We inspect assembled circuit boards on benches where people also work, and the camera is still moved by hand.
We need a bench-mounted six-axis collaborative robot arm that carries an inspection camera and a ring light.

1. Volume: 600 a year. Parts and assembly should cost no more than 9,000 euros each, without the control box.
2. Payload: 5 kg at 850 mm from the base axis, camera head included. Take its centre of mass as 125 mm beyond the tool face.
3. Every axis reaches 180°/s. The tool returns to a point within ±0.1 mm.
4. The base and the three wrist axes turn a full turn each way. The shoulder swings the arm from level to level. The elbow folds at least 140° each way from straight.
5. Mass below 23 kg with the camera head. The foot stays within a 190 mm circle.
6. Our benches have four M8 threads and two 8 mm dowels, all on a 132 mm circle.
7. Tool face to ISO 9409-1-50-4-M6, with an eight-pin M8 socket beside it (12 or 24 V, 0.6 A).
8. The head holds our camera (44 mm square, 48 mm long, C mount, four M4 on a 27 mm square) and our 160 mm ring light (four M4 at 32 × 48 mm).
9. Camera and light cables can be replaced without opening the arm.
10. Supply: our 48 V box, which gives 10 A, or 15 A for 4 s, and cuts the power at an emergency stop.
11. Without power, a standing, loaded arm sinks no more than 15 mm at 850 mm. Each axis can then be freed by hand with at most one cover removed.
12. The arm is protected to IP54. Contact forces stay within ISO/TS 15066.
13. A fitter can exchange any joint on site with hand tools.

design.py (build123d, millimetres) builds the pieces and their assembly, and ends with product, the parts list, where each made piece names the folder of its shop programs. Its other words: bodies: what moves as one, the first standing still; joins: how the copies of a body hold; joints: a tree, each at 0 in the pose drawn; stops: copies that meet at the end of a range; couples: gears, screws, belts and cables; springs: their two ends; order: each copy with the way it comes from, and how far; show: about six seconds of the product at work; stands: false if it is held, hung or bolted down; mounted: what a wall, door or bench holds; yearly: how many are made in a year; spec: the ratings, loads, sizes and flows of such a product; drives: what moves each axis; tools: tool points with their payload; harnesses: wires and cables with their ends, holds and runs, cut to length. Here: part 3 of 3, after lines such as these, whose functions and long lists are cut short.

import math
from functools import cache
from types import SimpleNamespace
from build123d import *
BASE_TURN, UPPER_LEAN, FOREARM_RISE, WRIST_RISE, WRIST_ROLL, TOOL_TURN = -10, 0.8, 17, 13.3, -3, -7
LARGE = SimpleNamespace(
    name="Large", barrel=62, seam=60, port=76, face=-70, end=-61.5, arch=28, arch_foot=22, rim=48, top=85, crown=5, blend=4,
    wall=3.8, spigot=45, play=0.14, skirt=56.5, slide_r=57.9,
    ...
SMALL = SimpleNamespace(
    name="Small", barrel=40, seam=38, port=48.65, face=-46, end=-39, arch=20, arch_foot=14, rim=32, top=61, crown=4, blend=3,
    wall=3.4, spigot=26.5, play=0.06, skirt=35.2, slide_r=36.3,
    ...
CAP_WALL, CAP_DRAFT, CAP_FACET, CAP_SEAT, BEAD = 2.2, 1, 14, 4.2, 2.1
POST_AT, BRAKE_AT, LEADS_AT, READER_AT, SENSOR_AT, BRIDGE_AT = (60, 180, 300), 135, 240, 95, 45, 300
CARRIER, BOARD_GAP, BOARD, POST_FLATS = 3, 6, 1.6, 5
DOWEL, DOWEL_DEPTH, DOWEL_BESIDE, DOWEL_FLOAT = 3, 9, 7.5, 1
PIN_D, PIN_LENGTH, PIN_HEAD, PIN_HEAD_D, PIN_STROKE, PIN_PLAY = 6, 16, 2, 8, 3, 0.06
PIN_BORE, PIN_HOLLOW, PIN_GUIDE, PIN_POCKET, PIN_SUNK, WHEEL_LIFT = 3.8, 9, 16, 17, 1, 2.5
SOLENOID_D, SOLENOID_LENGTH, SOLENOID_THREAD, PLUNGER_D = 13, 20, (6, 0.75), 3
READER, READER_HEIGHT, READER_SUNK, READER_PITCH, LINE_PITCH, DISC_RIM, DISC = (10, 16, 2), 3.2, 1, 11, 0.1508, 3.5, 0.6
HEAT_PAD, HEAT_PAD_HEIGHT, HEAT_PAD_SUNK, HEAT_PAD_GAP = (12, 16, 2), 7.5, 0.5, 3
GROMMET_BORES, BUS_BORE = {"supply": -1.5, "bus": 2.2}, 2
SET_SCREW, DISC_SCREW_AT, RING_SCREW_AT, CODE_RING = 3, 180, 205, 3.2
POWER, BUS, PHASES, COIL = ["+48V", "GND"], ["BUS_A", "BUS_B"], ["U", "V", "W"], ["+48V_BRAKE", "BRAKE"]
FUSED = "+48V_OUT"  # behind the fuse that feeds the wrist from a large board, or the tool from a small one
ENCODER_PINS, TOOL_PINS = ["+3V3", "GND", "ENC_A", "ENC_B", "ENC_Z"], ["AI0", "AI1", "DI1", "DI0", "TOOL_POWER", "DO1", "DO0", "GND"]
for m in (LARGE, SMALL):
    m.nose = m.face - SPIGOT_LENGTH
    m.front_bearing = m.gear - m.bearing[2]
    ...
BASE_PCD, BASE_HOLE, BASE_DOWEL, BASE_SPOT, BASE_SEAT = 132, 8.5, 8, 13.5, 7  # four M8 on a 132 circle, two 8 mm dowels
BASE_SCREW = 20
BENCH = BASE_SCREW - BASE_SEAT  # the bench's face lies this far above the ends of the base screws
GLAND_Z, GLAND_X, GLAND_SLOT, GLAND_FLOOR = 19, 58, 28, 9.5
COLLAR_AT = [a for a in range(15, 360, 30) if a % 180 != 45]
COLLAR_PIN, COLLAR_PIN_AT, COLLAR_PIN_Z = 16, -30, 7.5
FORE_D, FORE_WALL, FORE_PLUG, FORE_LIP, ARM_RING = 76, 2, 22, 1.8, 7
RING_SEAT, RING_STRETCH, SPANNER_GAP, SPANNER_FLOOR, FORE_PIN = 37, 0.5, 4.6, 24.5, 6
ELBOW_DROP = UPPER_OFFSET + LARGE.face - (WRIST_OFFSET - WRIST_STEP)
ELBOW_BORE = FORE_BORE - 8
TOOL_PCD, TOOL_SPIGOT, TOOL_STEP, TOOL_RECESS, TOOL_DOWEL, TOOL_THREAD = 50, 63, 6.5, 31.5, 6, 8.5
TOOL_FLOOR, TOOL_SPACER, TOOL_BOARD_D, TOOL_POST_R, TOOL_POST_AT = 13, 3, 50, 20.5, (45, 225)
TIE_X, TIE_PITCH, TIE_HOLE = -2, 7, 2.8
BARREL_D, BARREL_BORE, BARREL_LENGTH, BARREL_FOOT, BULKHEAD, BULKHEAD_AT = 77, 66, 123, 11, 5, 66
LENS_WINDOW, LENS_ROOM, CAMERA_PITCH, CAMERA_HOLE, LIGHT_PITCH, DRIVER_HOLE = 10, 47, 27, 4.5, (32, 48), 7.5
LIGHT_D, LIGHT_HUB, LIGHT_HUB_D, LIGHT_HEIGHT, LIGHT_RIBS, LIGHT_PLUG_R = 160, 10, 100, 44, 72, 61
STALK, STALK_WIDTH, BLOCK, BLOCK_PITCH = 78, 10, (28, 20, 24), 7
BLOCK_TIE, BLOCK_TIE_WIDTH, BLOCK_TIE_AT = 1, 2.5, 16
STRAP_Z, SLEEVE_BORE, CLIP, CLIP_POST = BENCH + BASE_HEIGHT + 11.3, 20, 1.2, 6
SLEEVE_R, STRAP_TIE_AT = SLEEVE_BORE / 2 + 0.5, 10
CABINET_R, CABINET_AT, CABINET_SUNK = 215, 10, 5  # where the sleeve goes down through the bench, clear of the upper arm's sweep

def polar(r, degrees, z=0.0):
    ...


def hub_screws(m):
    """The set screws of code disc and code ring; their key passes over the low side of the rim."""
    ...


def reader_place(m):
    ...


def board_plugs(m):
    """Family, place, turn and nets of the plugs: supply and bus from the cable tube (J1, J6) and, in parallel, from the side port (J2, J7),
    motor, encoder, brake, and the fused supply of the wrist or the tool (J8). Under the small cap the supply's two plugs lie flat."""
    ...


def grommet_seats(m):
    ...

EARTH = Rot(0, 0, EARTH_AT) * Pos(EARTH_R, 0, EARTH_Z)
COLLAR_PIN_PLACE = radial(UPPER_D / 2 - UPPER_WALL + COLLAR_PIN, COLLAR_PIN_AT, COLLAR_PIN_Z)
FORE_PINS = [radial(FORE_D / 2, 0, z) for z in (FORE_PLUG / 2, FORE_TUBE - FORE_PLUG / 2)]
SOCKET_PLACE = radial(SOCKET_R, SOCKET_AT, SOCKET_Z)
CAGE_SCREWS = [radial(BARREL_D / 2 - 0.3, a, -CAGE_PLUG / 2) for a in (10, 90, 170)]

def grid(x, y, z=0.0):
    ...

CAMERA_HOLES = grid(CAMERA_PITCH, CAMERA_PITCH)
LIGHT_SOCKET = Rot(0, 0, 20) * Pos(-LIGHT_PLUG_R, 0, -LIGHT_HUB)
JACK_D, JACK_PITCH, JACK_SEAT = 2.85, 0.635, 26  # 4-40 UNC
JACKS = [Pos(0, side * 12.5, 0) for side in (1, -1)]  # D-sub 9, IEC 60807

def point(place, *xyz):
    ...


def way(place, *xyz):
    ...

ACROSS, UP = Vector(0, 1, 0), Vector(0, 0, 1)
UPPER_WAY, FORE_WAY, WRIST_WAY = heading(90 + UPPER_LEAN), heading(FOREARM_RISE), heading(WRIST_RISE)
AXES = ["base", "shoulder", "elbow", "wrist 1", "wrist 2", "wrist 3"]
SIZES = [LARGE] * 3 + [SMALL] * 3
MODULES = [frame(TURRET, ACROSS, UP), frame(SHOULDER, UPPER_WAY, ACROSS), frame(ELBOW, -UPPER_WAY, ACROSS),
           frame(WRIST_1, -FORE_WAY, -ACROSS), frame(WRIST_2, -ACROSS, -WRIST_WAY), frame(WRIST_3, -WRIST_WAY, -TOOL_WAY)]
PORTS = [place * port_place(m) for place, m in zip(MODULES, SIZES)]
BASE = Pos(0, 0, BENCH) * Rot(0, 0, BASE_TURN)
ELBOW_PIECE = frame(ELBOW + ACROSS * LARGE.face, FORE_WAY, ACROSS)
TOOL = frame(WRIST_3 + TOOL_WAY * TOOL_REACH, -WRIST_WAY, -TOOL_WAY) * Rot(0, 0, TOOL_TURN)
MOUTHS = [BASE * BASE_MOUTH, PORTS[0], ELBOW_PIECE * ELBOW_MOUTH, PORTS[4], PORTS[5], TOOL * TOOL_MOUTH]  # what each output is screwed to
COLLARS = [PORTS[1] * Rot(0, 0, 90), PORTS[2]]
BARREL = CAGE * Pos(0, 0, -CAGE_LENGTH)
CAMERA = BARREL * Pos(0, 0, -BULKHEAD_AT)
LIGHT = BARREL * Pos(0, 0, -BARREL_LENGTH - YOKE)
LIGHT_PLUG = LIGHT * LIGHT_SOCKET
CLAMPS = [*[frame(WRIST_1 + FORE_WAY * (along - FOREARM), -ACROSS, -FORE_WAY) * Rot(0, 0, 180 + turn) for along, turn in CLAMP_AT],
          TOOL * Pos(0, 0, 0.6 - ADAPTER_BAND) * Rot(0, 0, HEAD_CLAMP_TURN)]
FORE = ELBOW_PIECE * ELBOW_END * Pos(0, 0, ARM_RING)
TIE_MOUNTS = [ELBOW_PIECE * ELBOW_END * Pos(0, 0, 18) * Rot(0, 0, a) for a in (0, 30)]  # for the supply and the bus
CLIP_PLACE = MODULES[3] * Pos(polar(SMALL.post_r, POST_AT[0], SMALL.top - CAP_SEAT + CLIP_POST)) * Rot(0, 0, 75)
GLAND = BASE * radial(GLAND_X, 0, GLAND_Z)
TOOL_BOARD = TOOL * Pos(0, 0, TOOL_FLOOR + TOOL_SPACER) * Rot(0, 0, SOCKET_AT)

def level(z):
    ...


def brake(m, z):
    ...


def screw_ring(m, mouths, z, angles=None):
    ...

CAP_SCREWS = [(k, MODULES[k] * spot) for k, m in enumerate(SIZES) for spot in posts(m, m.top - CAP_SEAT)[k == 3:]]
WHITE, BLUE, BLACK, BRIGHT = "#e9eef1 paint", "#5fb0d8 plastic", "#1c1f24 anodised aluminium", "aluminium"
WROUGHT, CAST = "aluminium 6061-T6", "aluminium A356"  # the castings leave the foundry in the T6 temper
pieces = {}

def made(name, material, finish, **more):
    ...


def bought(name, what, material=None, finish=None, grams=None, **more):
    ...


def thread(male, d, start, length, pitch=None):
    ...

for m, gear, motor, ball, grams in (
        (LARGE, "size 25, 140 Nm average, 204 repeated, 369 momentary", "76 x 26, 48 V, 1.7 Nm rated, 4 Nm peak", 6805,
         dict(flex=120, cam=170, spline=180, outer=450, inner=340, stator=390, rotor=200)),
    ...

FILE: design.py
for name, length, stud in (("Large carrier standoff", LARGE.post, 6), ("Small carrier standoff", SMALL.post, 6), ("Board standoff", BOARD_GAP, 8),
                           ("Large cap standoff", LARGE.cap_post, 6), ("Small cap standoff", SMALL.cap_post, 6), ("Clip standoff", CLIP_POST, 8)):
    bought(name, f"hexagon standoff M3 x {length}, male and female", "brass", "brass", round(0.15 * length, 1),
           threads=[thread(True, 3, (0, 0, 0), -stud), thread(False, 3, (0, 0, length), -min(length - 1, 8))])
made("Brake pin", "alloy steel 42CrMo4", "steel")
made("Brake spring", "spring steel", "steel")
made("Base plate", CAST, WHITE)
made("Collar", WROUGHT, WHITE)
made("Upper tube", WROUGHT, WHITE)
made("Elbow", CAST, WHITE)
made("Forearm tube", WROUGHT, WHITE)
made("Forearm flange", WROUGHT, BRIGHT)
made("Arm ring", "rubber NBR", "#4a5a66 rubber")
made("Tool flange", WROUGHT, BLACK)
made("Tool board", "FR4", "green plastic")
made("Tool adapter", WROUGHT, BLACK)
made("Camera cage", WROUGHT, BRIGHT)
made("Camera barrel", WROUGHT, BRIGHT)
for name in ("Light yoke", "Light guard", "Clamp saddle", "Clamp strap", "Cable block"):
    made(name, WROUGHT, BLACK)
for name, what in {"Cable gland": "GLAND M12", "Reader screw": "ISO4762 M2x5", "Cap screw": "ISO4762 M3x8", "Collar screw": "ISO4762 M4x20",
                   "Tool board screw": "ISO4762 M3x10", "Tool dowel": "ISO2338 6x28", "Tool screw": "ISO4762 M6x35", "Barrel screw": "ISO10642 M3x8",
                   "Camera screw": "ISO4762 M4x10", "Guard screw": "ISO10642 M3x12", "Light screw": "ISO4762 M4x25", "Clamp screw": "ISO4762 M3x14",
                   "Block screw": "ISO4762 M3x10", "Clip screw": "ISO4762 M3x5", "Earth screw": "ISO4762 M4x6", "Hub screw": f"ISO4026 M2x{SET_SCREW}",
                   "Collar pin": f"ISO2338 {DOWEL}x{COLLAR_PIN}", "Forearm pin": f"ISO2338 {DOWEL}x{FORE_PIN}"}.items():
    bought(name, what)
bought("Pin bush", f"hardened and ground bush DIN 179 A {PIN_D} x {LARGE.pin_seat} x {PIN_GUIDE}", "steel", "steel", 6)
bought("Encoder reader", f"optical incremental encoder read head for {LINE_PITCH:.2f} mm lines, 3.3 V, A B Z, with leads and brass inserts", "PBT-GF30", "black plastic", 1,
       threads=[thread(False, 2, (2, side * READER_PITCH / 2, 0), -READER_HEIGHT) for side in (1, -1)])
bought("Base strap", "cable tie 4.5 x 430", "nylon", "black plastic", 2.8, flexible=True)
bought("Block tie", f"cable tie {BLOCK_TIE_WIDTH} x 140", "nylon", "black plastic", 0.4, flexible=True)
bought("Cable clip", "P-clip for a 6 mm cable", "nylon", "white plastic", 0.5, flexible=True)
bought("Base screw", f"low socket head screw DIN 7984 M8 x {BASE_SCREW}, class 8.8, into the bench", "steel", "zinc steel", 11, threads=[thread(True, 8, (0, 0, 0), -BASE_SCREW)])
bought("Tie mount", "adhesive cable tie saddle 12 x 6", "nylon", "white plastic", 0.3)
bought("Heat pad", f"thermal gap pad {HEAT_PAD[0]} x {HEAT_PAD[1]} x {HEAT_PAD_HEIGHT}, 6 W/mK, insulating, one side adhesive", "silicone", "#8fa3b5 rubber", 3)
bought("Angle sensor", "off-axis absolute magnetic encoder chip, 3.3 V, SPI, SOIC-8", "epoxy", "black plastic", 0.1)
bought("Tool socket", "M8 8-pin panel socket, 30 V 1.5 A, with leads and dust cap", "brass", "chrome", 6, threads=[thread(True, 8, (0, 0, 0), -7, 1)])
bought("Tool board spacer", f"spacer 3.2 x 5 x {TOOL_SPACER}", "brass", "brass", 0.3)
bought("Camera", "industrial area camera, GigE, C mount, 12 V 3 W", "aluminium", "black paint", 130,
       threads=[*[thread(False, 4, p, 7) for p in CAMERA_HOLES], thread(False, 25.4, (0, 0, -BULKHEAD - 4.5), 7, 0.794)])
bought("Lens", "C mount lens 25 mm f/1.4", "aluminium", "black paint", 95, threads=[thread(True, 25.4, (0, 0, 0), 4, 0.794)])
bought("Ring light", f"LED ring light {LIGHT_D} mm, 24 V 20 W", "aluminium", "#2a2a30 paint", 560,
       threads=[*(thread(False, 4, p, -12) for p in grid(*LIGHT_PITCH)), *(thread(False, JACK_D, (LIGHT_SOCKET * jack).position, -6, JACK_PITCH) for jack in JACKS)])
bought("Jack screw", "D-sub thumb screw 4-40 UNC", "steel", "zinc steel", 4, threads=[thread(True, JACK_D, (0, 0, 1 - JACK_SEAT), -5, JACK_PITCH)])
bought("Diffuser", f"opal diffuser ring {LIGHT_D - 4} mm, self-adhesive", "acrylic", "#d6f59a plastic", 65)
bought("Light plug", "moulded D-sub 9 plug of the ring light's cable", "PVC", "#9aa0a3 plastic", 25)

# ---------------------------------------------------------------- bodies, joints and order of assembly
LINKS = ["base plate", "turret", "upper arm", "forearm", "wrist link 1", "wrist link 2", "tool"]
bodies = {link: [] for link in LINKS}
joins, joints, couples, drives, stops, springs, order = [], [], [], [], [], [], []


def own(k, piece):
    """The copy of a module piece in joint k."""
    return f"{SIZES[k].name} {piece}-{k % 3 + 1}"


def batch(piece, index, count):
    return [f"{piece}-{index * count + j + 1}" for j in range(count)]


def owned(k, piece, count):
    return batch(f"{SIZES[k].name} {piece}", k % 3, count)


def cap_screws(k):
    return [f"Cap screw-{number}" for number, (joint, _) in enumerate(CAP_SCREWS, 1) if joint == k]


def put(names, place=None, *xyz, travel=150):
    step = {"put": [names] if isinstance(names, str) else names}
    return {**step, "from": way(place, *xyz), "travel": travel} if xyz else step


def twisted(name, m, mouth, side):
    """A keyhole coupling goes on along its axis and twists to its stop; side is 1 if the keyholes arrive, -1 if the screws do.
    Its faces are bare and dry. The lubricated screws (mu 0.08 to 0.12) get 3 Nm (M4) and 1.3 Nm (M3), at most 83% of their proof stress,
    and make it hold at least 335 and 92 Nm, more than the brake passes."""
    return {**put(name, mouth, 0, 0, side, travel=40), "turn": {"at": point(mouth), "axis": way(mouth, 0, 0, 1), "angle": -side * m.twist}}


def beside(piece, index, spots, centre, lift):
    """Screws that come in from the side, and then go down their holes."""
    return [{"put": [name], "path": [list(Vector(way(centre, 0, 0, 1)) * lift), list((spot.position - centre.position) * 4)]}
            for name, spot in zip(batch(piece, index, len(spots)), spots)]


def locked(m, number, mouth):
    """An alignment screw's hole reaches the inside of the arm, so the screw goes in with removable thread sealant."""
    return put(f"{m.name} alignment screw-{number}", mouth, 1, 0, 0, travel=25)


def sealed(k):
    """While a spanner tightens joint k's coupling, its slide ring waits in the housing's recess and its flat ring is parked, stretched, round the next link.
    Then the slide ring is drawn forward, and the flat ring slipped onto it."""
    return put(own(k, "flat ring"), MODULES[k], 0, 0, -1, travel=SIZES[k].end - SIZES[k].face + 1)


def gripped(*grommets):
    """Grommets go in when their harnesses lie: (joint, 0 for the board's eye or 1 for its notch)."""
    return [put(owned(k, "grommet", 2)[seat], MODULES[k], 0, 0, 1, travel=50) for k, seat in grommets]


def build(name, *steps):
    order.append({"group": name, "steps": list(steps)})


# The elbow folds 160 degrees each way from the stretched arm: there the wrist meets base and shoulder.
FULL_TURN, ELBOW_FOLD, STRETCHED = 360, 160, round(90 + UPPER_LEAN - FOREARM_RISE)

RANGES = {**{axis: [-FULL_TURN, FULL_TURN] for axis in AXES}, "elbow": [STRETCHED - ELBOW_FOLD, STRETCHED + ELBOW_FOLD]}
# Before an axis goes to its ends, the controller sets others so that the inspection head clears the arm and its sleeve has slack
FIRST = {"shoulder": {"elbow": 150}, "elbow": {"wrist 2": 75, "wrist 3": 90}, "wrist 1": {"wrist 2": 160},
         "wrist 2": {"wrist 1": 20, "wrist 3": 90}, "wrist 3": {"wrist 1": 45}}


def freed(axis):
    first = FIRST.get(axis, {})
    return {**{f"{name} brake": PIN_STROKE for name in (axis, *first)}, **first}


for k, (axis, m, place) in enumerate(zip(AXES, SIZES, MODULES)):
    case, out = (LINKS[k + 1], LINKS[k]) if k < 2 else (LINKS[k], LINKS[k + 1])
    inner, outer = owned(k, "bearing inner ring", 2), owned(k, "bearing outer ring", 2)
    pin, spring, reader, sensor, pad = (f"{piece}-{k + 1}" for piece in ("Brake pin", "Brake spring", "Encoder reader", "Angle sensor", "Heat pad"))
    disc_screw, ring_screw = batch("Hub screw", k, 2)
    bush, pins = [f"Pin bush-{k + 1}"] * (m is LARGE), owned(k, "board dowel", 2)
    linings, grommets = owned(k, "brake lining", 2), owned(k, "grommet", 2)
    bodies[case] += [*(own(k, piece) for piece in ("housing", "cap", "gasket", "stator", "seal plate", "shaft seal", "flexspline", "roller outer ring", "solenoid",
                                                   "carrier", "tube bush", "lead guard", "drive board")),
                     outer[1], spring, reader, sensor, pad, *bush, *pins, *grommets, *owned(k, "gear screw", m.gear_bolts), *owned(k, "carrier standoff", 3), *owned(k, "cap standoff", 3),
                     *batch("Board standoff", k, 3), *cap_screws(k), *batch("Reader screw", k, 2)]
    bodies[out] += [*(own(k, piece) for piece in ("output flange", "circular spline", "roller inner ring", "cable tube", "slide ring", "flat ring", "encoder ring",
                                                  "alignment screw", "preload spring", "grease screw", "output seal")),
                    outer[0], ring_screw, *owned(k, "output screw", m.out_bolts), *owned(k, "coupling screw", len(m.bolt_at))]
    bodies[f"{axis} rotor"] = [*(own(k, piece) for piece in ("motor shaft", "rotor", "wave generator", "friction ring", "pressure ring", "brake shim", "wave washer", "snap ring", "encoder disc")),
                               *inner, *linings, disc_screw]
    bodies[f"{axis} brake wheel"] = [own(k, "brake wheel")]
    bodies[f"{axis} brake pin"] = [pin, own(k, "solenoid plunger")]
    # glue is retaining compound, or for the linings a heat-cured film; the flat ring is stretched on and the grommets are squeezed in, both called press
    joins += [[own(k, a), own(k, b), how] for a, b, how in (
        ("stator", "housing", "glue"), ("rotor", "motor shaft", "glue"), ("wave generator", "motor shaft", "press"), ("friction ring", "motor shaft", "glue"),
        ("cable tube", "output flange", "glue"), ("seal plate", "housing", "glue"), ("shaft seal", "seal plate", "press"), ("output seal", "output flange", "press"),
        ("tube bush", "carrier", "press"), ("flat ring", "slide ring", "press"))]
    joins += [[inner[0], own(k, "motor shaft"), "press"], [inner[1], own(k, "motor shaft"), "press"], *([copy, own(k, "housing"), "press"] for copy in bush + pins),
              [outer[1], own(k, "housing"), "glue"], [sensor, own(k, "drive board"), "solder"], [pad, own(k, "carrier"), "glue"],
              [linings[0], own(k, "friction ring"), "glue"], [linings[1], own(k, "pressure ring"), "glue"], *([copy, own(k, "drive board"), "press"] for copy in grommets)]
    along = {"at": point(place), "axis": way(place, 0, 0, 1)}
    joints += [{"name": axis, "type": "hinge", "on": LINKS[k], "moves": LINKS[k + 1], **along, "range": RANGES[axis], "after": freed(axis)},
               {"name": f"{axis} rotor", "type": "hinge", "on": case, "moves": f"{axis} rotor", **along},
               {"name": f"{axis} brake slip", "type": "hinge", "on": f"{axis} rotor", "moves": f"{axis} brake wheel", **along, "after": {f"{axis} brake": PIN_STROKE},
                "holds_by": [linings[1], own(k, "brake wheel")]},
               {"name": f"{axis} brake", "type": "slide", "on": case, "moves": f"{axis} brake pin", "at": point(place * brake(m, m.floor)),
                "axis": way(place, 0, 0, -1), "range": [0, PIN_STROKE]}]
    couples.append({"follows": f"{axis} rotor", "drive": axis, "ratio": -101 if k < 2 else 101, "between": [own(k, "wave generator"), own(k, "circular spline")], "unit": True})
    drives.append({"joint": axis, "by": [own(k, "stator"), own(k, "rotor")], "rated": 128 if m is LARGE else 14, "peak": 150 if m is LARGE else 28, "speed": 180, "brake": True})
    stops += [{"joint": f"{axis} brake", "at": end, "between": [own(k, "solenoid plunger"), own(k, "solenoid")]} for end in (0, PIN_STROKE)]
    springs.append({"copy": spring, "from": [case, point(place * brake(m, m.pin_z - PIN_POCKET))], "to": [f"{axis} brake pin", point(place * brake(m, m.wheel_z - PIN_LENGTH + PIN_HOLLOW))]})

    # Every screw and stud inside a joint goes in with threadlocker. Both motor bearings are pressed on by their inner rings, with the
    # shaft's far end on the anvil; their outer rings slide into housing and output flange.
    # The gear's faces on housing and output flange bound its grease room: each gets a closed bead of flange sealant inside its ring of screws.
    front, rear = (place, 0, 0, -1), (place, 0, 0, 1)
    build(f"{axis} shaft", put(own(k, "motor shaft")), put(own(k, "rotor"), *front), put([inner[1], outer[1]], *rear))
    build(f"{axis} seal", put(own(k, "seal plate")), put(own(k, "shaft seal"), *front))
    build(f"{axis} output", put(own(k, "output flange")), put(own(k, "cable tube"), *rear), put(own(k, "output seal"), *rear), put(own(k, "preload spring"), *rear),
          put(own(k, "slide ring"), *rear), put(own(k, "grease screw"), *front))
    build(f"{axis} carrier", put(own(k, "carrier")), put(own(k, "tube bush"), *front), put([own(k, "solenoid"), own(k, "solenoid plunger")], *rear),
          put(reader, *front), put(batch("Reader screw", k, 2), *rear), put(pad, *rear))
    build(f"{axis} board", put(own(k, "drive board")), put(sensor, *front))
    build(f"{axis} friction ring", put(own(k, "friction ring")), put(linings[0], *rear))
    build(f"{axis} pressure ring", put(own(k, "pressure ring")), put(linings[1], *front))
    build(f"{axis} module", put(own(k, "housing")), put(bush + pins, *rear), put(own(k, "stator"), *front), put(f"@{axis} shaft", *front), put(f"@{axis} seal", *front),
          put([own(k, piece) for piece in ("flexspline", "roller outer ring", "roller inner ring", "circular spline", "wave generator")], *front),
          put(owned(k, "gear screw", m.gear_bolts), *front), put([inner[0], outer[0]], *front), put(f"@{axis} output", *front), put(owned(k, "output screw", m.out_bolts), *front),
          *(put(name, *rear) for name in (own(k, "lead guard"), f"@{axis} friction ring", own(k, "brake wheel"), f"@{axis} pressure ring")),
          *(put(own(k, piece), *rear) for piece in ("brake shim", "wave washer", "snap ring", "encoder disc")),
          put(disc_screw, place * hub_screws(m)[0], 0, 0, 1, travel=m.barrel), put(spring, *rear), put(pin, *rear),
          put(owned(k, "carrier standoff", 3), *rear), put(f"@{axis} carrier", *rear), put(batch("Board standoff", k, 3), *rear),
          put(own(k, "encoder ring"), *rear), put(ring_screw, place * hub_screws(m)[1], 0, 0, 1, travel=m.barrel), put(f"@{axis} board", *rear), put(owned(k, "cap standoff", 3), *rear),
          *([put(batch("Small coupling screw", k % 4, 8), PORTS[k], 0, 0, 1)] if m is SMALL else []))

bodies["base plate"] += ["Base plate-1", "Cable gland-1", "Earth screw-1", *batch("Base screw", 0, 4)]
bodies["turret"] += ["Base strap-1"]
bodies["upper arm"] += ["Collar-1", "Collar-2", "Upper tube-1", *batch("Collar screw", 0, 20), *batch("Collar pin", 0, 2), "Large alignment screw-4", "Large alignment screw-5"]
bodies["forearm"] += ["Elbow-1", *batch("Tie mount", 0, 2), "Forearm tube-1", "Forearm flange-1", "Arm ring-1", "Arm ring-2", *batch("Small coupling screw", 3, 8), "Small alignment screw-4",
                      "Clip standoff-1", "Cable clip-1", "Clip screw-1", *batch("Forearm pin", 0, 2), *batch("Block tie", 0, 2)]
bodies["tool"] += [*(f"{piece}-1" for piece in ("Tool flange", "Tool socket", "Tool board", "Tool dowel", "Tool adapter", "Camera cage", "Camera barrel", "Camera", "Lens",
                                               "Light yoke", "Ring light", "Diffuser", "Light plug")),
                   *(copy for piece, count in (("Tool board spacer", 2), ("Tool board screw", 2), ("Tool screw", 4), ("Barrel screw", 3), ("Camera screw", 4),
                                               ("Light guard", 2), ("Guard screw", 4), ("Light screw", 4), ("Jack screw", 2)) for copy in batch(piece, 0, count))]
# The tubes are bonded with epoxy; the base strap is a cable tie pulled tight, and the arm rings are stretched on
joins += [["Upper tube-1", "Collar-1", "glue"], ["Upper tube-1", "Collar-2", "glue"], ["Forearm tube-1", "Elbow-1", "glue"], ["Forearm tube-1", "Forearm flange-1", "glue"],
          ["Collar pin-1", "Collar-1", "press"], ["Collar pin-2", "Collar-2", "press"], ["Forearm pin-1", "Elbow-1", "press"], ["Forearm pin-2", "Forearm flange-1", "press"],
          ["Base strap-1", "Large housing-1", "tie"], ["Block tie-1", "Cable block-1", "tie"], ["Block tie-2", "Cable block-2", "tie"],
          ["Tie mount-1", "Elbow-1", "glue"], ["Tie mount-2", "Elbow-1", "glue"],
          ["Arm ring-1", "Elbow-1", "press"], ["Arm ring-2", "Forearm flange-1", "press"], ["Tool dowel-1", "Tool flange-1", "press"], ["Diffuser-1", "Ring light-1", "glue"]]

build("upper arm", put("Collar-1"), put("Upper tube-1", COLLARS[0], 0, 0, 1), put("Collar-2", COLLARS[0], 0, 0, 1),
      *(put(f"Collar pin-{k + 1}", place * COLLAR_PIN_PLACE, 0, 0, 1, travel=25) for k, place in enumerate(COLLARS)))
build("forearm", put("Elbow-1"), *(put(name, PORTS[3], 0, 0, -1) for name in (batch("Tie mount", 0, 2), "Arm ring-1", "Forearm tube-1", "Forearm flange-1")),
      *(put(f"Forearm pin-{k + 1}", FORE * place, 0, 0, 1, travel=25) for k, place in enumerate(FORE_PINS)), put(owned(2, "coupling screw", 10), MOUTHS[2], 0, 0, 1))
above, below = (TOOL, 0, 0, 1), (TOOL, 0, 0, -1)
build("tool flange", put("Tool flange-1"), put(batch("Tool board spacer", 0, 2), *above), put("Tool board-1", *above), put(batch("Tool board screw", 0, 2), *above),
      put("Tool socket-1", TOOL * SOCKET_PLACE, 0, 0, 1), put(owned(5, "coupling screw", 8), *above))
build("yoke", put("Light yoke-1"), put(batch("Light guard", 0, 2), *below), put(batch("Guard screw", 0, 4), *above))
build("camera", put("Camera barrel-1"), put("@yoke", *below), put("Ring light-1", *below), put(batch("Light screw", 0, 4), *above), put("Camera-1", *above),
      put(batch("Camera screw", 0, 4), *below), put("Lens-1", *below), put("Diffuser-1", *below), put("Light plug-1", *above), put(batch("Jack screw", 0, 2), *above))
order += [put("Base plate-1"), put("Cable gland-1", GLAND, 0, 0, 1), put("Earth screw-1", BASE, 0, 0, 1), put(batch("Base screw", 0, 4), BASE, 0, 0, 1),
          put(owned(0, "coupling screw", 10), MOUTHS[0], 0, 0, 1),
          twisted("@base module", LARGE, MOUTHS[0], 1), locked(LARGE, 1, MOUTHS[0]), sealed(0), *gripped((0, 0)), put(owned(1, "coupling screw", 10), MOUTHS[1], 0, 0, 1),
          twisted("@shoulder module", LARGE, MOUTHS[1], 1), locked(LARGE, 2, MOUTHS[1]), sealed(1), *gripped((0, 1), (1, 0)),
          put("@upper arm", PORTS[1], 0, 0, 1), locked(LARGE, 4, PORTS[1]), *beside("Collar screw", 0, screw_ring(LARGE, COLLARS[:1], 0, COLLAR_AT), PORTS[1], 50),
          put("@elbow module", PORTS[2], 0, 0, -1), locked(LARGE, 5, PORTS[2]), *beside("Collar screw", 1, screw_ring(LARGE, COLLARS[1:], 0, COLLAR_AT), PORTS[2], 50), *gripped((1, 1), (2, 1)),
          twisted("@forearm", LARGE, MOUTHS[2], -1), locked(LARGE, 3, MOUTHS[2]), sealed(2),
          twisted("@wrist 1 module", SMALL, PORTS[3], -1), locked(SMALL, 4, PORTS[3]), *gripped((2, 0), (3, 1)),
          put("Arm ring-2", PORTS[3], 0, 0, 1, travel=2 * ARM_RING),  # it waits on the tube until the wrist's screws are tight
          twisted("@wrist 2 module", SMALL, MOUTHS[3], -1), locked(SMALL, 1, MOUTHS[3]), sealed(3), *gripped((3, 0), (4, 1)),
          twisted("@wrist 3 module", SMALL, MOUTHS[4], -1), locked(SMALL, 2, MOUTHS[4]), sealed(4), *gripped((4, 0), (5, 1)),
          twisted("@tool flange", SMALL, MOUTHS[5], -1), locked(SMALL, 3, MOUTHS[5]), sealed(5), *gripped((5, 0))]
for k, place in enumerate(MODULES):
    order += [put(names, place, 0, 0, 1, travel=70) for names in (own(k, "gasket"), own(k, "cap"), cap_screws(k))]
order += [*(put(names, *below) for names in ("Tool dowel-1", "Tool adapter-1", "Camera cage-1", batch("Tool screw", 0, 4))), put("@camera", *below, travel=40),
          *(put(f"Barrel screw-{k + 1}", BARREL * spot, 0, 0, 1, travel=20) for k, spot in enumerate(CAGE_SCREWS))]
for k, (place, link, tube) in enumerate(zip(CLAMPS, ("forearm", "forearm", "tool"), ("Forearm tube-1", "Forearm tube-1", "Tool adapter-1"))):
    saddle, strap, block = (f"{piece}-{k + 1}" for piece in ("Clamp saddle", "Clamp strap", "Cable block"))
    bodies[link] += [saddle, strap, block, *batch("Clamp screw", k, 2), *batch("Block screw", k, 3)]
    joins += [[saddle, tube, "clamp"], [strap, tube, "clamp"]]
    build(f"saddle {k + 1}", put(saddle), put(block, place, 0, 0, 1), put(batch("Block screw", k, 3), place, 1, 0, 0))
    order += [put(f"@saddle {k + 1}", place, 0, 1, 0, travel=50), put(strap, place, 0, -1, 0, travel=45), put(batch("Clamp screw", k, 2), place, 0, -1, 0, travel=30)]
order += [*(put(name, CLIP_PLACE, 0, 0, 1, travel=20) for name in ("Clip standoff-1", "Cable clip-1", "Clip screw-1")), {"put": ["Base strap-1", *batch("Block tie", 0, 2)], "in_place": "tied"}]

RELEASED = {f"{axis} brake": PIN_STROKE for axis in AXES}
show = [{"move": RELEASED, "seconds": 0.3},
        *({"move": {**RELEASED, **dict(zip(AXES, angles))}, "seconds": seconds} for angles, seconds in (
            ((0, -4, -8, 2, 0, 0), 1), ((-30, -20, 14, 8, 0, -30), 1.2), ((25, -20, 14, 8, 0, 25), 1.5), ((10, 8, -28, -35, 35, 70), 1.5), ((0, 0, 0, 0, 0, 0), 1.3))),
        {"move": dict.fromkeys(RELEASED, 0), "seconds": 0.3}]

# ---------------------------------------------------------------- wiring
# Rails: 48 V from the control box, which limits it to 10 A, and to 15 A (720 W) for 4 s. It passes through the main cable and the six links:
#   in AWG18 on 10 A plugs as far as the elbow; behind that board's 6 A time-lag fuse in AWG20 on 6 A plugs to the
#   three wrists, which with brakes and tool draw 4.8 A at rated torque and full speed, and 9 A for the tenths of a second of a common peak;
#   and behind wrist 3's 1 A fuse in AWG24 to the tool. Each joint's board makes its own 12 V, 1 A (gates) and 3.3 V, 0.5 A by step-down converters.
# Bus: RS-485, a screened pair in the main cable and from there a twisted pair from plug to plug, laid by itself.
# Stop: the box slows the arm, opens the rail, and pulls the arm's side down through its braking resistor, which also takes what the motors
#   feed back in work; a suppressor on each board takes the spikes. Under 40 V each board's converter stops, its gate drivers lock out and
#   Q8 drops the brake, whatever the board's controller does.
# Earth: the main cable's green-yellow core ends on the base plate, and the box earths screen and 0 V. The links are bonded through
#   their bare coupling faces, screws and preloaded output bearings.
# In each joint the drive board feeds the motor from its three half bridges (J3, motor leads) and the brake solenoid from Q7 and Q8 (J5, brake
#   leads, behind the 1 A fuse F2: 0.67 A for 0.1 s, then regulated on a shunt to 0.15 A, which holds 2.8 N cold or warm against the spring's 1.1 N),
#   and reads the motor's encoder (J4, encoder leads); the output's absolute encoder is U8 on the board itself.
#   The controller stores the turn, so a joint that is freed by hand must not be moved more than half a turn.
# The tool board serves the M8 socket (J2) with 0, 12 or 24 V, 0.6 A, from a converter of its own. Camera (12 V, 0.25 A with its trigger) and ring light (24 V, 0.85 A)
#   have their own cables outside.
harnesses = []
PLUG_HEIGHT = {"VH": 16.5, "Nano-Fit": 16, "EH": 10.5, "GH": 7.5, "ZH": 7.5}
TAILS = {"Large": {"J1": 52, "J6": 54, "J2": 47, "J7": 47, "J8": 46}, "Small": {"J1": 56, "J6": 38, "J2": 44, "J7": 39, "J8": 33}}  # from grommet to plug
FLAT_TAILS = {"J1": ((-30, -7.5, 7), (-24, -6, 13), (-6, -2.5, 13)), "J2": ((20, 17, 7), (23, 12, 13.5), (28.5, 1, 11))}  # up from a flat plug and back over it


def inside(k, r, degrees, z):
    return point(MODULES[k], *polar(r, degrees, z))


def socket(k, ref):
    return {"board": own(k, "drive board"), "ref": ref}


def arch(k, ref, start):
    """Points of the half turn over the board between a plug and the place where its wires come up."""
    m = SIZES[k]
    family, at, _, _ = board_plugs(m)[ref]
    if family not in PLUG_HEIGHT:
        return [point(MODULES[k] * level(m.board + BOARD), *p) for p in FLAT_TAILS[ref]]
    plug, half = at + UP * (m.board + BOARD + PLUG_HEIGHT[family]), (start - at) / 2
    rise = min(half.length, m.top - CAP_WALL - 3 - plug.Z)
    return [point(MODULES[k], *(plug + half * (1 + polar(1, a).X) + UP * polar(rise, a).Y)) for a in (135, 90, 45, 0)]


def grommet_bore(k, seat, pair):
    return (grommet_seats(SIZES[k])[seat] * Pos(0, GROMMET_BORES[pair])).position


def down_tube(k, pair):
    return [point(MODULES[k], 0, GROMMET_BORES[pair], z) for z in (0, SIZES[k].face)]


def up_port(k, pair):
    """From the side port behind the guard to the carrier's notch."""
    m, y = SIZES[k], 1.3 * grommet_bore(k, 1, pair).Y
    return [point(MODULES[k], m.port - 10, y, 2), point(MODULES[k], m.guard_r + 2.5, y, m.floor)]


def port_loop(k, pair):
    """A loop in the side port, the supply's to one side and the bus's to the other, which takes part of the twist of the joint before it as a bend."""
    m = SIZES[k]
    y = math.copysign(m.spigot, grommet_bore(k, 1, pair).Y)
    return [point(MODULES[k], *p) for p in ((m.port - 10, 0.2 * y, -2), (m.port - 14, 0.65 * y, 1), (m.guard_r + 2, 0.55 * y, m.floor - 2), (m.guard_r + 2.5, 0.1 * y, m.floor + 6))]


def board_end(k, seat, ref, pair):
    """A pair's end in joint k: its plug, the length and way from there to the grommet in the board's eye (seat 0) or notch (1), and that grommet's grip."""
    m, grip, bore = SIZES[k], owned(k, "grommet", 2)[seat], grommet_bore(k, seat, pair)
    hold = {"by": grip, "at": point(MODULES[k], bore.X, bore.Y, m.board + BOARD / 2), "along": way(MODULES[k], 0, 0, 1), "after": grip}
    return {**socket(k, ref), "after": grip}, TAILS[m.name][ref], arch(k, ref, bore), hold


def tube_end(k, pair, supply="J1"):
    return board_end(k, 0, supply if pair == "supply" else "J6", pair)


def port_end(k, pair):
    return board_end(k, 1, "J2" if pair == "supply" else "J7", pair)


def tool_end(pair):
    ref, y = ("J1", -1.3) if pair == "supply" else ("J3", 1.4)
    hold = {"tie": "Tool board-1", "at": point(TOOL_BOARD, TIE_X, y, BOARD + 1.8), "along": way(TOOL_BOARD, 1, 0, 0), "after": "Tool board-1"}
    return {"board": "Tool board-1", "ref": ref, "after": "Tool board-1"}, 13, [], hold


def supply_wires(a, b, size, amps, fused=False):
    nets = [f"{FUSED}>{POWER[0]}", POWER[1]] if fused else POWER
    return [[net, f"{a}.{pin}", f"{b}.{pin}", f"{size} {colour}", amps] for pin, (net, colour) in enumerate(zip(nets, ("red", "black")), 1)]


def bus_wires(a, b, first=1):
    return [[net, f"{a}.{first + k}", f"{b}.{1 + k}", f"AWG26 silicone {colour}", 0.06] for k, (net, colour) in enumerate(zip(BUS, ("white", "blue")))]


def link_harness(name, pair, after, a, b, between, *supply, **holds):
    """Extra-fine stranded wires; in the cable tubes the two of the supply and the twisted bus pair lie loose side by side, so that they wind up alike both ways."""
    (plug_a, tail_a, way_a, grip_a), (plug_b, tail_b, way_b, grip_b) = a, b
    run = {"via": ["a", tail_a, *way_a, "grip a", *between, "grip b", tail_b, *way_b[::-1], "b"]}
    harnesses.append({"name": f"{name} {pair}", "after": after, "ends": {"a": plug_a, "b": plug_b}, "holds": {"grip a": grip_a, "grip b": grip_b, **holds},
                      "runs": [run if pair == "supply" else {**run, "cover": "twisted"}], "wires": supply_wires("a", "b", *supply) if pair == "supply" else bus_wires("a", "b")})


def leads(name, after, unit, plug, via, nets, size, colours, amps):
    harnesses.append({"name": name, "after": after, "ends": {"unit": unit, "board": plug}, "runs": [{"via": ["unit", 0, *via, "board"], "dressed": True}],
                      "wires": [[net, f"unit.{pin}", f"board.{pin}", f"{size} {colour}", amps] for pin, (net, colour) in enumerate(zip(nets, colours.split()), 1)]})


def lead_out(copy, place, at, out, pitch):
    return {"on": copy, "by": "lead", "at": point(place, *at), "out": way(place, *out), "row": way(place, 0, 1, 0), "pitch": pitch}


for k, (axis, m, place) in enumerate(zip(AXES, SIZES, MODULES)):
    gauge, pitch, amps = (18, 2.4, 10) if m is LARGE else (24, 1.4, 2.5)
    after, notch, under = f"@{axis} board", m.pin_r + 2.5, m.carrier + READER_SUNK - READER_HEIGHT + 1
    leads(f"{axis} motor leads", after, lead_out(own(k, "stator"), place * Rot(0, 0, LEADS_AT), (m.stator_r - 1.7, 0, m.stack_to + m.winding - 0.3), (1, 0, 0.4), pitch),
          {**socket(k, "J3"), "fitted_in_place": True}, [*(inside(k, m.lead_r, LEADS_AT, z) for z in (m.floor, m.carrier + CARRIER)), *arch(k, "J3", polar(m.lead_r, LEADS_AT))[::-1]],
          PHASES, f"AWG{gauge} silicone", "red white black", amps)
    leads(f"{axis} encoder leads", after, lead_out(f"Encoder reader-{k + 1}", place * reader_place(m), (READER[0] / 2, 0, under - READER_SUNK), (1, 0, 0), 0.8), socket(k, "J4"),
          [inside(k, notch - 4.5, READER_AT, under - 0.5), inside(k, notch - 1, READER_AT, under + 0.8), inside(k, notch, READER_AT, under + 5), *arch(k, "J4", polar(notch, READER_AT))[::-1]],
          ENCODER_PINS, "AWG30 PTFE", "red black white green yellow", 0.03)
    leads(f"{axis} brake leads", after,
          lead_out(own(k, "solenoid"), place * brake(m, m.carrier + CARRIER) * Rot(0, 0, BRAKE_AT), (-SOLENOID_D / 2, 0, SOLENOID_LENGTH - 0.5), (-1, 0, 1.5), 1),
          socket(k, "J5"), [arch(k, "J5", polar(m.pin_r - SOLENOID_D / 2, BRAKE_AT))[1]], COIL, "AWG28 PTFE", "red blue", 0.1)
leads("tool socket leads", "Tool socket-1", lead_out("Tool socket-1", TOOL * SOCKET_PLACE, (0, 0, -7), (0, 0, -1), 0.75),
      {"board": "Tool board-1", "ref": "J2", "fitted_in_place": True}, [], TOOL_PINS, "AWG30 PTFE", "white brown green yellow grey pink blue red", 0.6)

# The coils in the base take part of the twist of axis 1 as a bend; the supply's housing goes on after the cable has passed the gland
BASE_COILS = {"supply": ((22, -70, 17), (21, -140, 15), (14, 150, 17)), "bus": ((28, -70, 13), (28, -140, 11), (20, 150, 12))}
main_cable = {
    "name": "main cable", "after": "@base module",
    "ends": {"box": {"by": "open", "at": point(GLAND, 3.5 - GLAND_Z, 0, 110), "out": way(GLAND, 0, 0, -1)},
             "strip": {"by": "strip", "at": point(GLAND, 0, 0, -22), "along": way(GLAND, 0, 0, -1)},
             "earth": {"on": "Earth screw-1", "by": "ring M4", "at": point(BASE * EARTH), "out": way(BASE * EARTH, -1, -0.5, 0), "row": list(UP), "after": "Earth screw-1"}},
    "holds": {"gland": {"by": "Cable gland-1", "at": point(GLAND, 0, 0, 7), "along": way(GLAND, 0, 0, 1)}},
    "runs": [["box", 105, "gland", 29, "strip"], ["strip", 55, "earth"]],
    "cables": [{"kind": "3x1.0 + 2x0.14 screened silicone cable", "d": 6.5, "from": "box", "to": "strip",
                "cores": [[net, str(pin), str(pin), colour, amps] for pin, (net, colour, amps) in enumerate(zip(
                    [*POWER, *BUS, "PE"], ("red 1.0 mm2", "black 1.0 mm2", "white 0.14 mm2", "blue 0.14 mm2", "green-yellow 1.0 mm2"), (10, 10, 0.06, 0.06, 0)), 1)]}],
    "wires": [*supply_wires("strip", "supply", "AWG18 silicone", 10), *bus_wires("strip", "bus", 3), ["PE", "strip.5", "earth.1", "AWG18 silicone green-yellow"]]}
harnesses.append(main_cable)
for number, pair in enumerate(GROMMET_BORES):
    power, (plug, tail, points, grip) = pair == "supply", tube_end(0, pair)
    main_cable["ends"][pair], main_cable["holds"][f"{pair} grip"] = {**plug, "fitted_in_place": power}, grip
    main_cable["runs"].append({"via": ["strip", 220 if power else 240, *(point(level(BENCH), *polar(*p)) for p in BASE_COILS[pair]), *down_tube(0, pair)[::-1], f"{pair} grip", tail, *points[::-1], pair],
                               **({} if power else {"cover": "twisted"})})
    link_harness("shoulder to base", pair, "@shoulder module", tube_end(1, pair), port_end(0, pair), [255, *down_tube(1, pair), *port_loop(0, pair)], "AWG18 silicone", 10)
    link_harness("shoulder to elbow", pair, "@elbow module", port_end(1, pair), port_end(2, pair), [436, *up_port(1, pair)[::-1], *up_port(2, pair)], "AWG18 silicone", 10)
    mount = f"Tie mount-{number + 1}"
    link_harness("elbow to wrist 1", pair, "@wrist 1 module", tube_end(2, pair, "J8"), port_end(3, pair),
                 [270, *down_tube(2, pair), point(ELBOW_PIECE, 20, 8 * number, -ELBOW_DROP), "tie", 321, point(PORTS[3], 0, 3 * GROMMET_BORES[pair], 40), *up_port(3, pair)],
                 "AWG20 silicone", 4.8, True, tie={"tie": mount, "at": point(TIE_MOUNTS[number], 7 - ELBOW_BORE / 2, 0, 0), "along": list(FORE_WAY), "after": mount})
    for k, amps in ((3, 3.3), (4, 1.9)):
        link_harness(f"{AXES[k]} to {AXES[k + 1]}", pair, f"@{AXES[k + 1]} module", tube_end(k, pair), port_end(k + 1, pair),
                     [144, *down_tube(k, pair), *up_port(k + 1, pair)], "AWG20 flex PTFE", amps)
    link_harness("wrist 3 to tool", pair, "@tool flange", tube_end(5, pair, "J8"), tool_end(pair),
                 [117 if power else 115, *down_tube(5, pair), point(TOOL_BOARD, 7, 2 * GROMMET_BORES[pair], 8)], "AWG24 silicone", 0.4, True)

# Three slim cables lie loose in a wide sleeve, whose free lengths let one axis at a time go through its whole range. A loop behind the forearm
# serves the wrists, one behind the upper arm serves elbow and shoulder, and one beside the foot winds round the base
STRAP_TIE = Rot(0, 0, STRAP_TIE_AT) * Pos(LARGE.barrel + 2 + SLEEVE_R, 0, STRAP_Z)
CABINET = Rot(0, 0, CABINET_AT) * Pos(CABINET_R, 0, BENCH - CABINET_SUNK)
WRIST_LOOP = [580, [-395, 65, 562], [-344, 104, 573], [-292, 172, 590], [-248, 238, 613], [-222, 270, 642], [-215, 270, 665], [-224, 220, 679], [-237, 128, 668]]
ARM_LOOP = [1030, [0, 75, 625], [55, 115, 598], [80, 150, 538], [69, 190, 463], [53, 237, 363], [41, 293, 263], [51, 327, 163], [80, 293, 78], [85, 188, 55], [72, 75, 61]]
BASE_LOOP = [600, [110, -70, 48], [180, -140, 53], [270, -110, 93], [225, -10, 113]]
harnesses.append({
    "name": "camera sleeve",
    "ends": {"light": {"on": "Ring light-1", "drawn": "Light plug-1", "by": "D-sub 9", "at": point(LIGHT_PLUG, 0, 0, 56), "out": way(LIGHT, 0, 0, 1)},
             **{name: {"on": "Camera-1", "by": plug, "at": point(CAMERA, x, 0, 56), "out": way(CAMERA, 0, 0, 1), "exit": way(CAMERA, 0.1, -1, 0)}
                for name, plug, x in (("data", "M12 8", -9), ("trigger", "M12 4", 9))},
             "cabinet": {"by": "open", "at": point(CABINET), "out": way(CABINET, -0.5, 0, 1)}},
    "holds": {"head": {"tie": "Cable block-3", "at": point(CLAMPS[2], 4, 62, -SLEEVE_R), "along": way(CLAMPS[2], -0.7, 1, 0)},
              "wrist": {"tie": "Cable block-2", "at": point(CLAMPS[1], BLOCK[1] / 2 + BLOCK_TIE + SLEEVE_R, 60, 22), "along": way(CLAMPS[1], -0.35, 0.65, 1)},
              "elbow": {"tie": "Cable block-1", "at": point(CLAMPS[0], -20, 72, 28), "along": way(CLAMPS[0], 0.35, 0.05, 1)},
              "base": {"tie": "Base strap-1", "at": point(STRAP_TIE), "along": way(STRAP_TIE, 0.15, -1, -0.35)}},
    "runs": [{"via": ["light", 200, [-553, 85, 509], [-517, 66, 538], [-485, 60, 561], "head"], "cover": "grey sleeve 7"},
             ["data", 110, [-497, 68, 551], "head"], ["trigger", 100, [-482, 72, 553], "head"],
             {"via": ["head", *WRIST_LOOP, "wrist", 178, "elbow", *ARM_LOOP, "base", *BASE_LOOP, "cabinet"], "cover": f"grey sleeve {SLEEVE_BORE}"}],
    "cables": [{"kind": "2x0.5 grey robot cable", "d": 5, "from": "cabinet", "to": "light", "amps": 0.85},
               {"kind": "slim Cat6 robot cable", "d": 3.8, "from": "cabinet", "to": "data", "amps": 0.05},
               {"kind": "4x0.14 robot cable", "d": 3.9, "from": "cabinet", "to": "trigger", "amps": 0.25}]})

product = {
    "name": "Six-axis collaborative robot arm with inspection camera",
    "yearly": 600,
    "pieces": pieces, "bodies": bodies, "joins": joins, "joints": joints, "couples": couples, "drives": drives, "stops": stops, "springs": springs,
    "tools": [{"on": "Tool flange-1", "at": point(TOOL), "payload_kg": 5}],
    "harnesses": harnesses, "order": order, "show": show,
    "stands": False, "mounted": ["Base plate-1", *batch("Base screw", 0, 4)],
    "spec": {"grams": 18400 + 2250,  # the arm, and an estimate for the inspection head with its clamps
             "ip": 54,  # the arm's; the inspection head is open
             "volts": 48, "watts": 200, "mates": [["Base plate-1", f"PCD {BASE_PCD}"], ["Tool flange-1", f"PCD {TOOL_PCD}"]]},
}
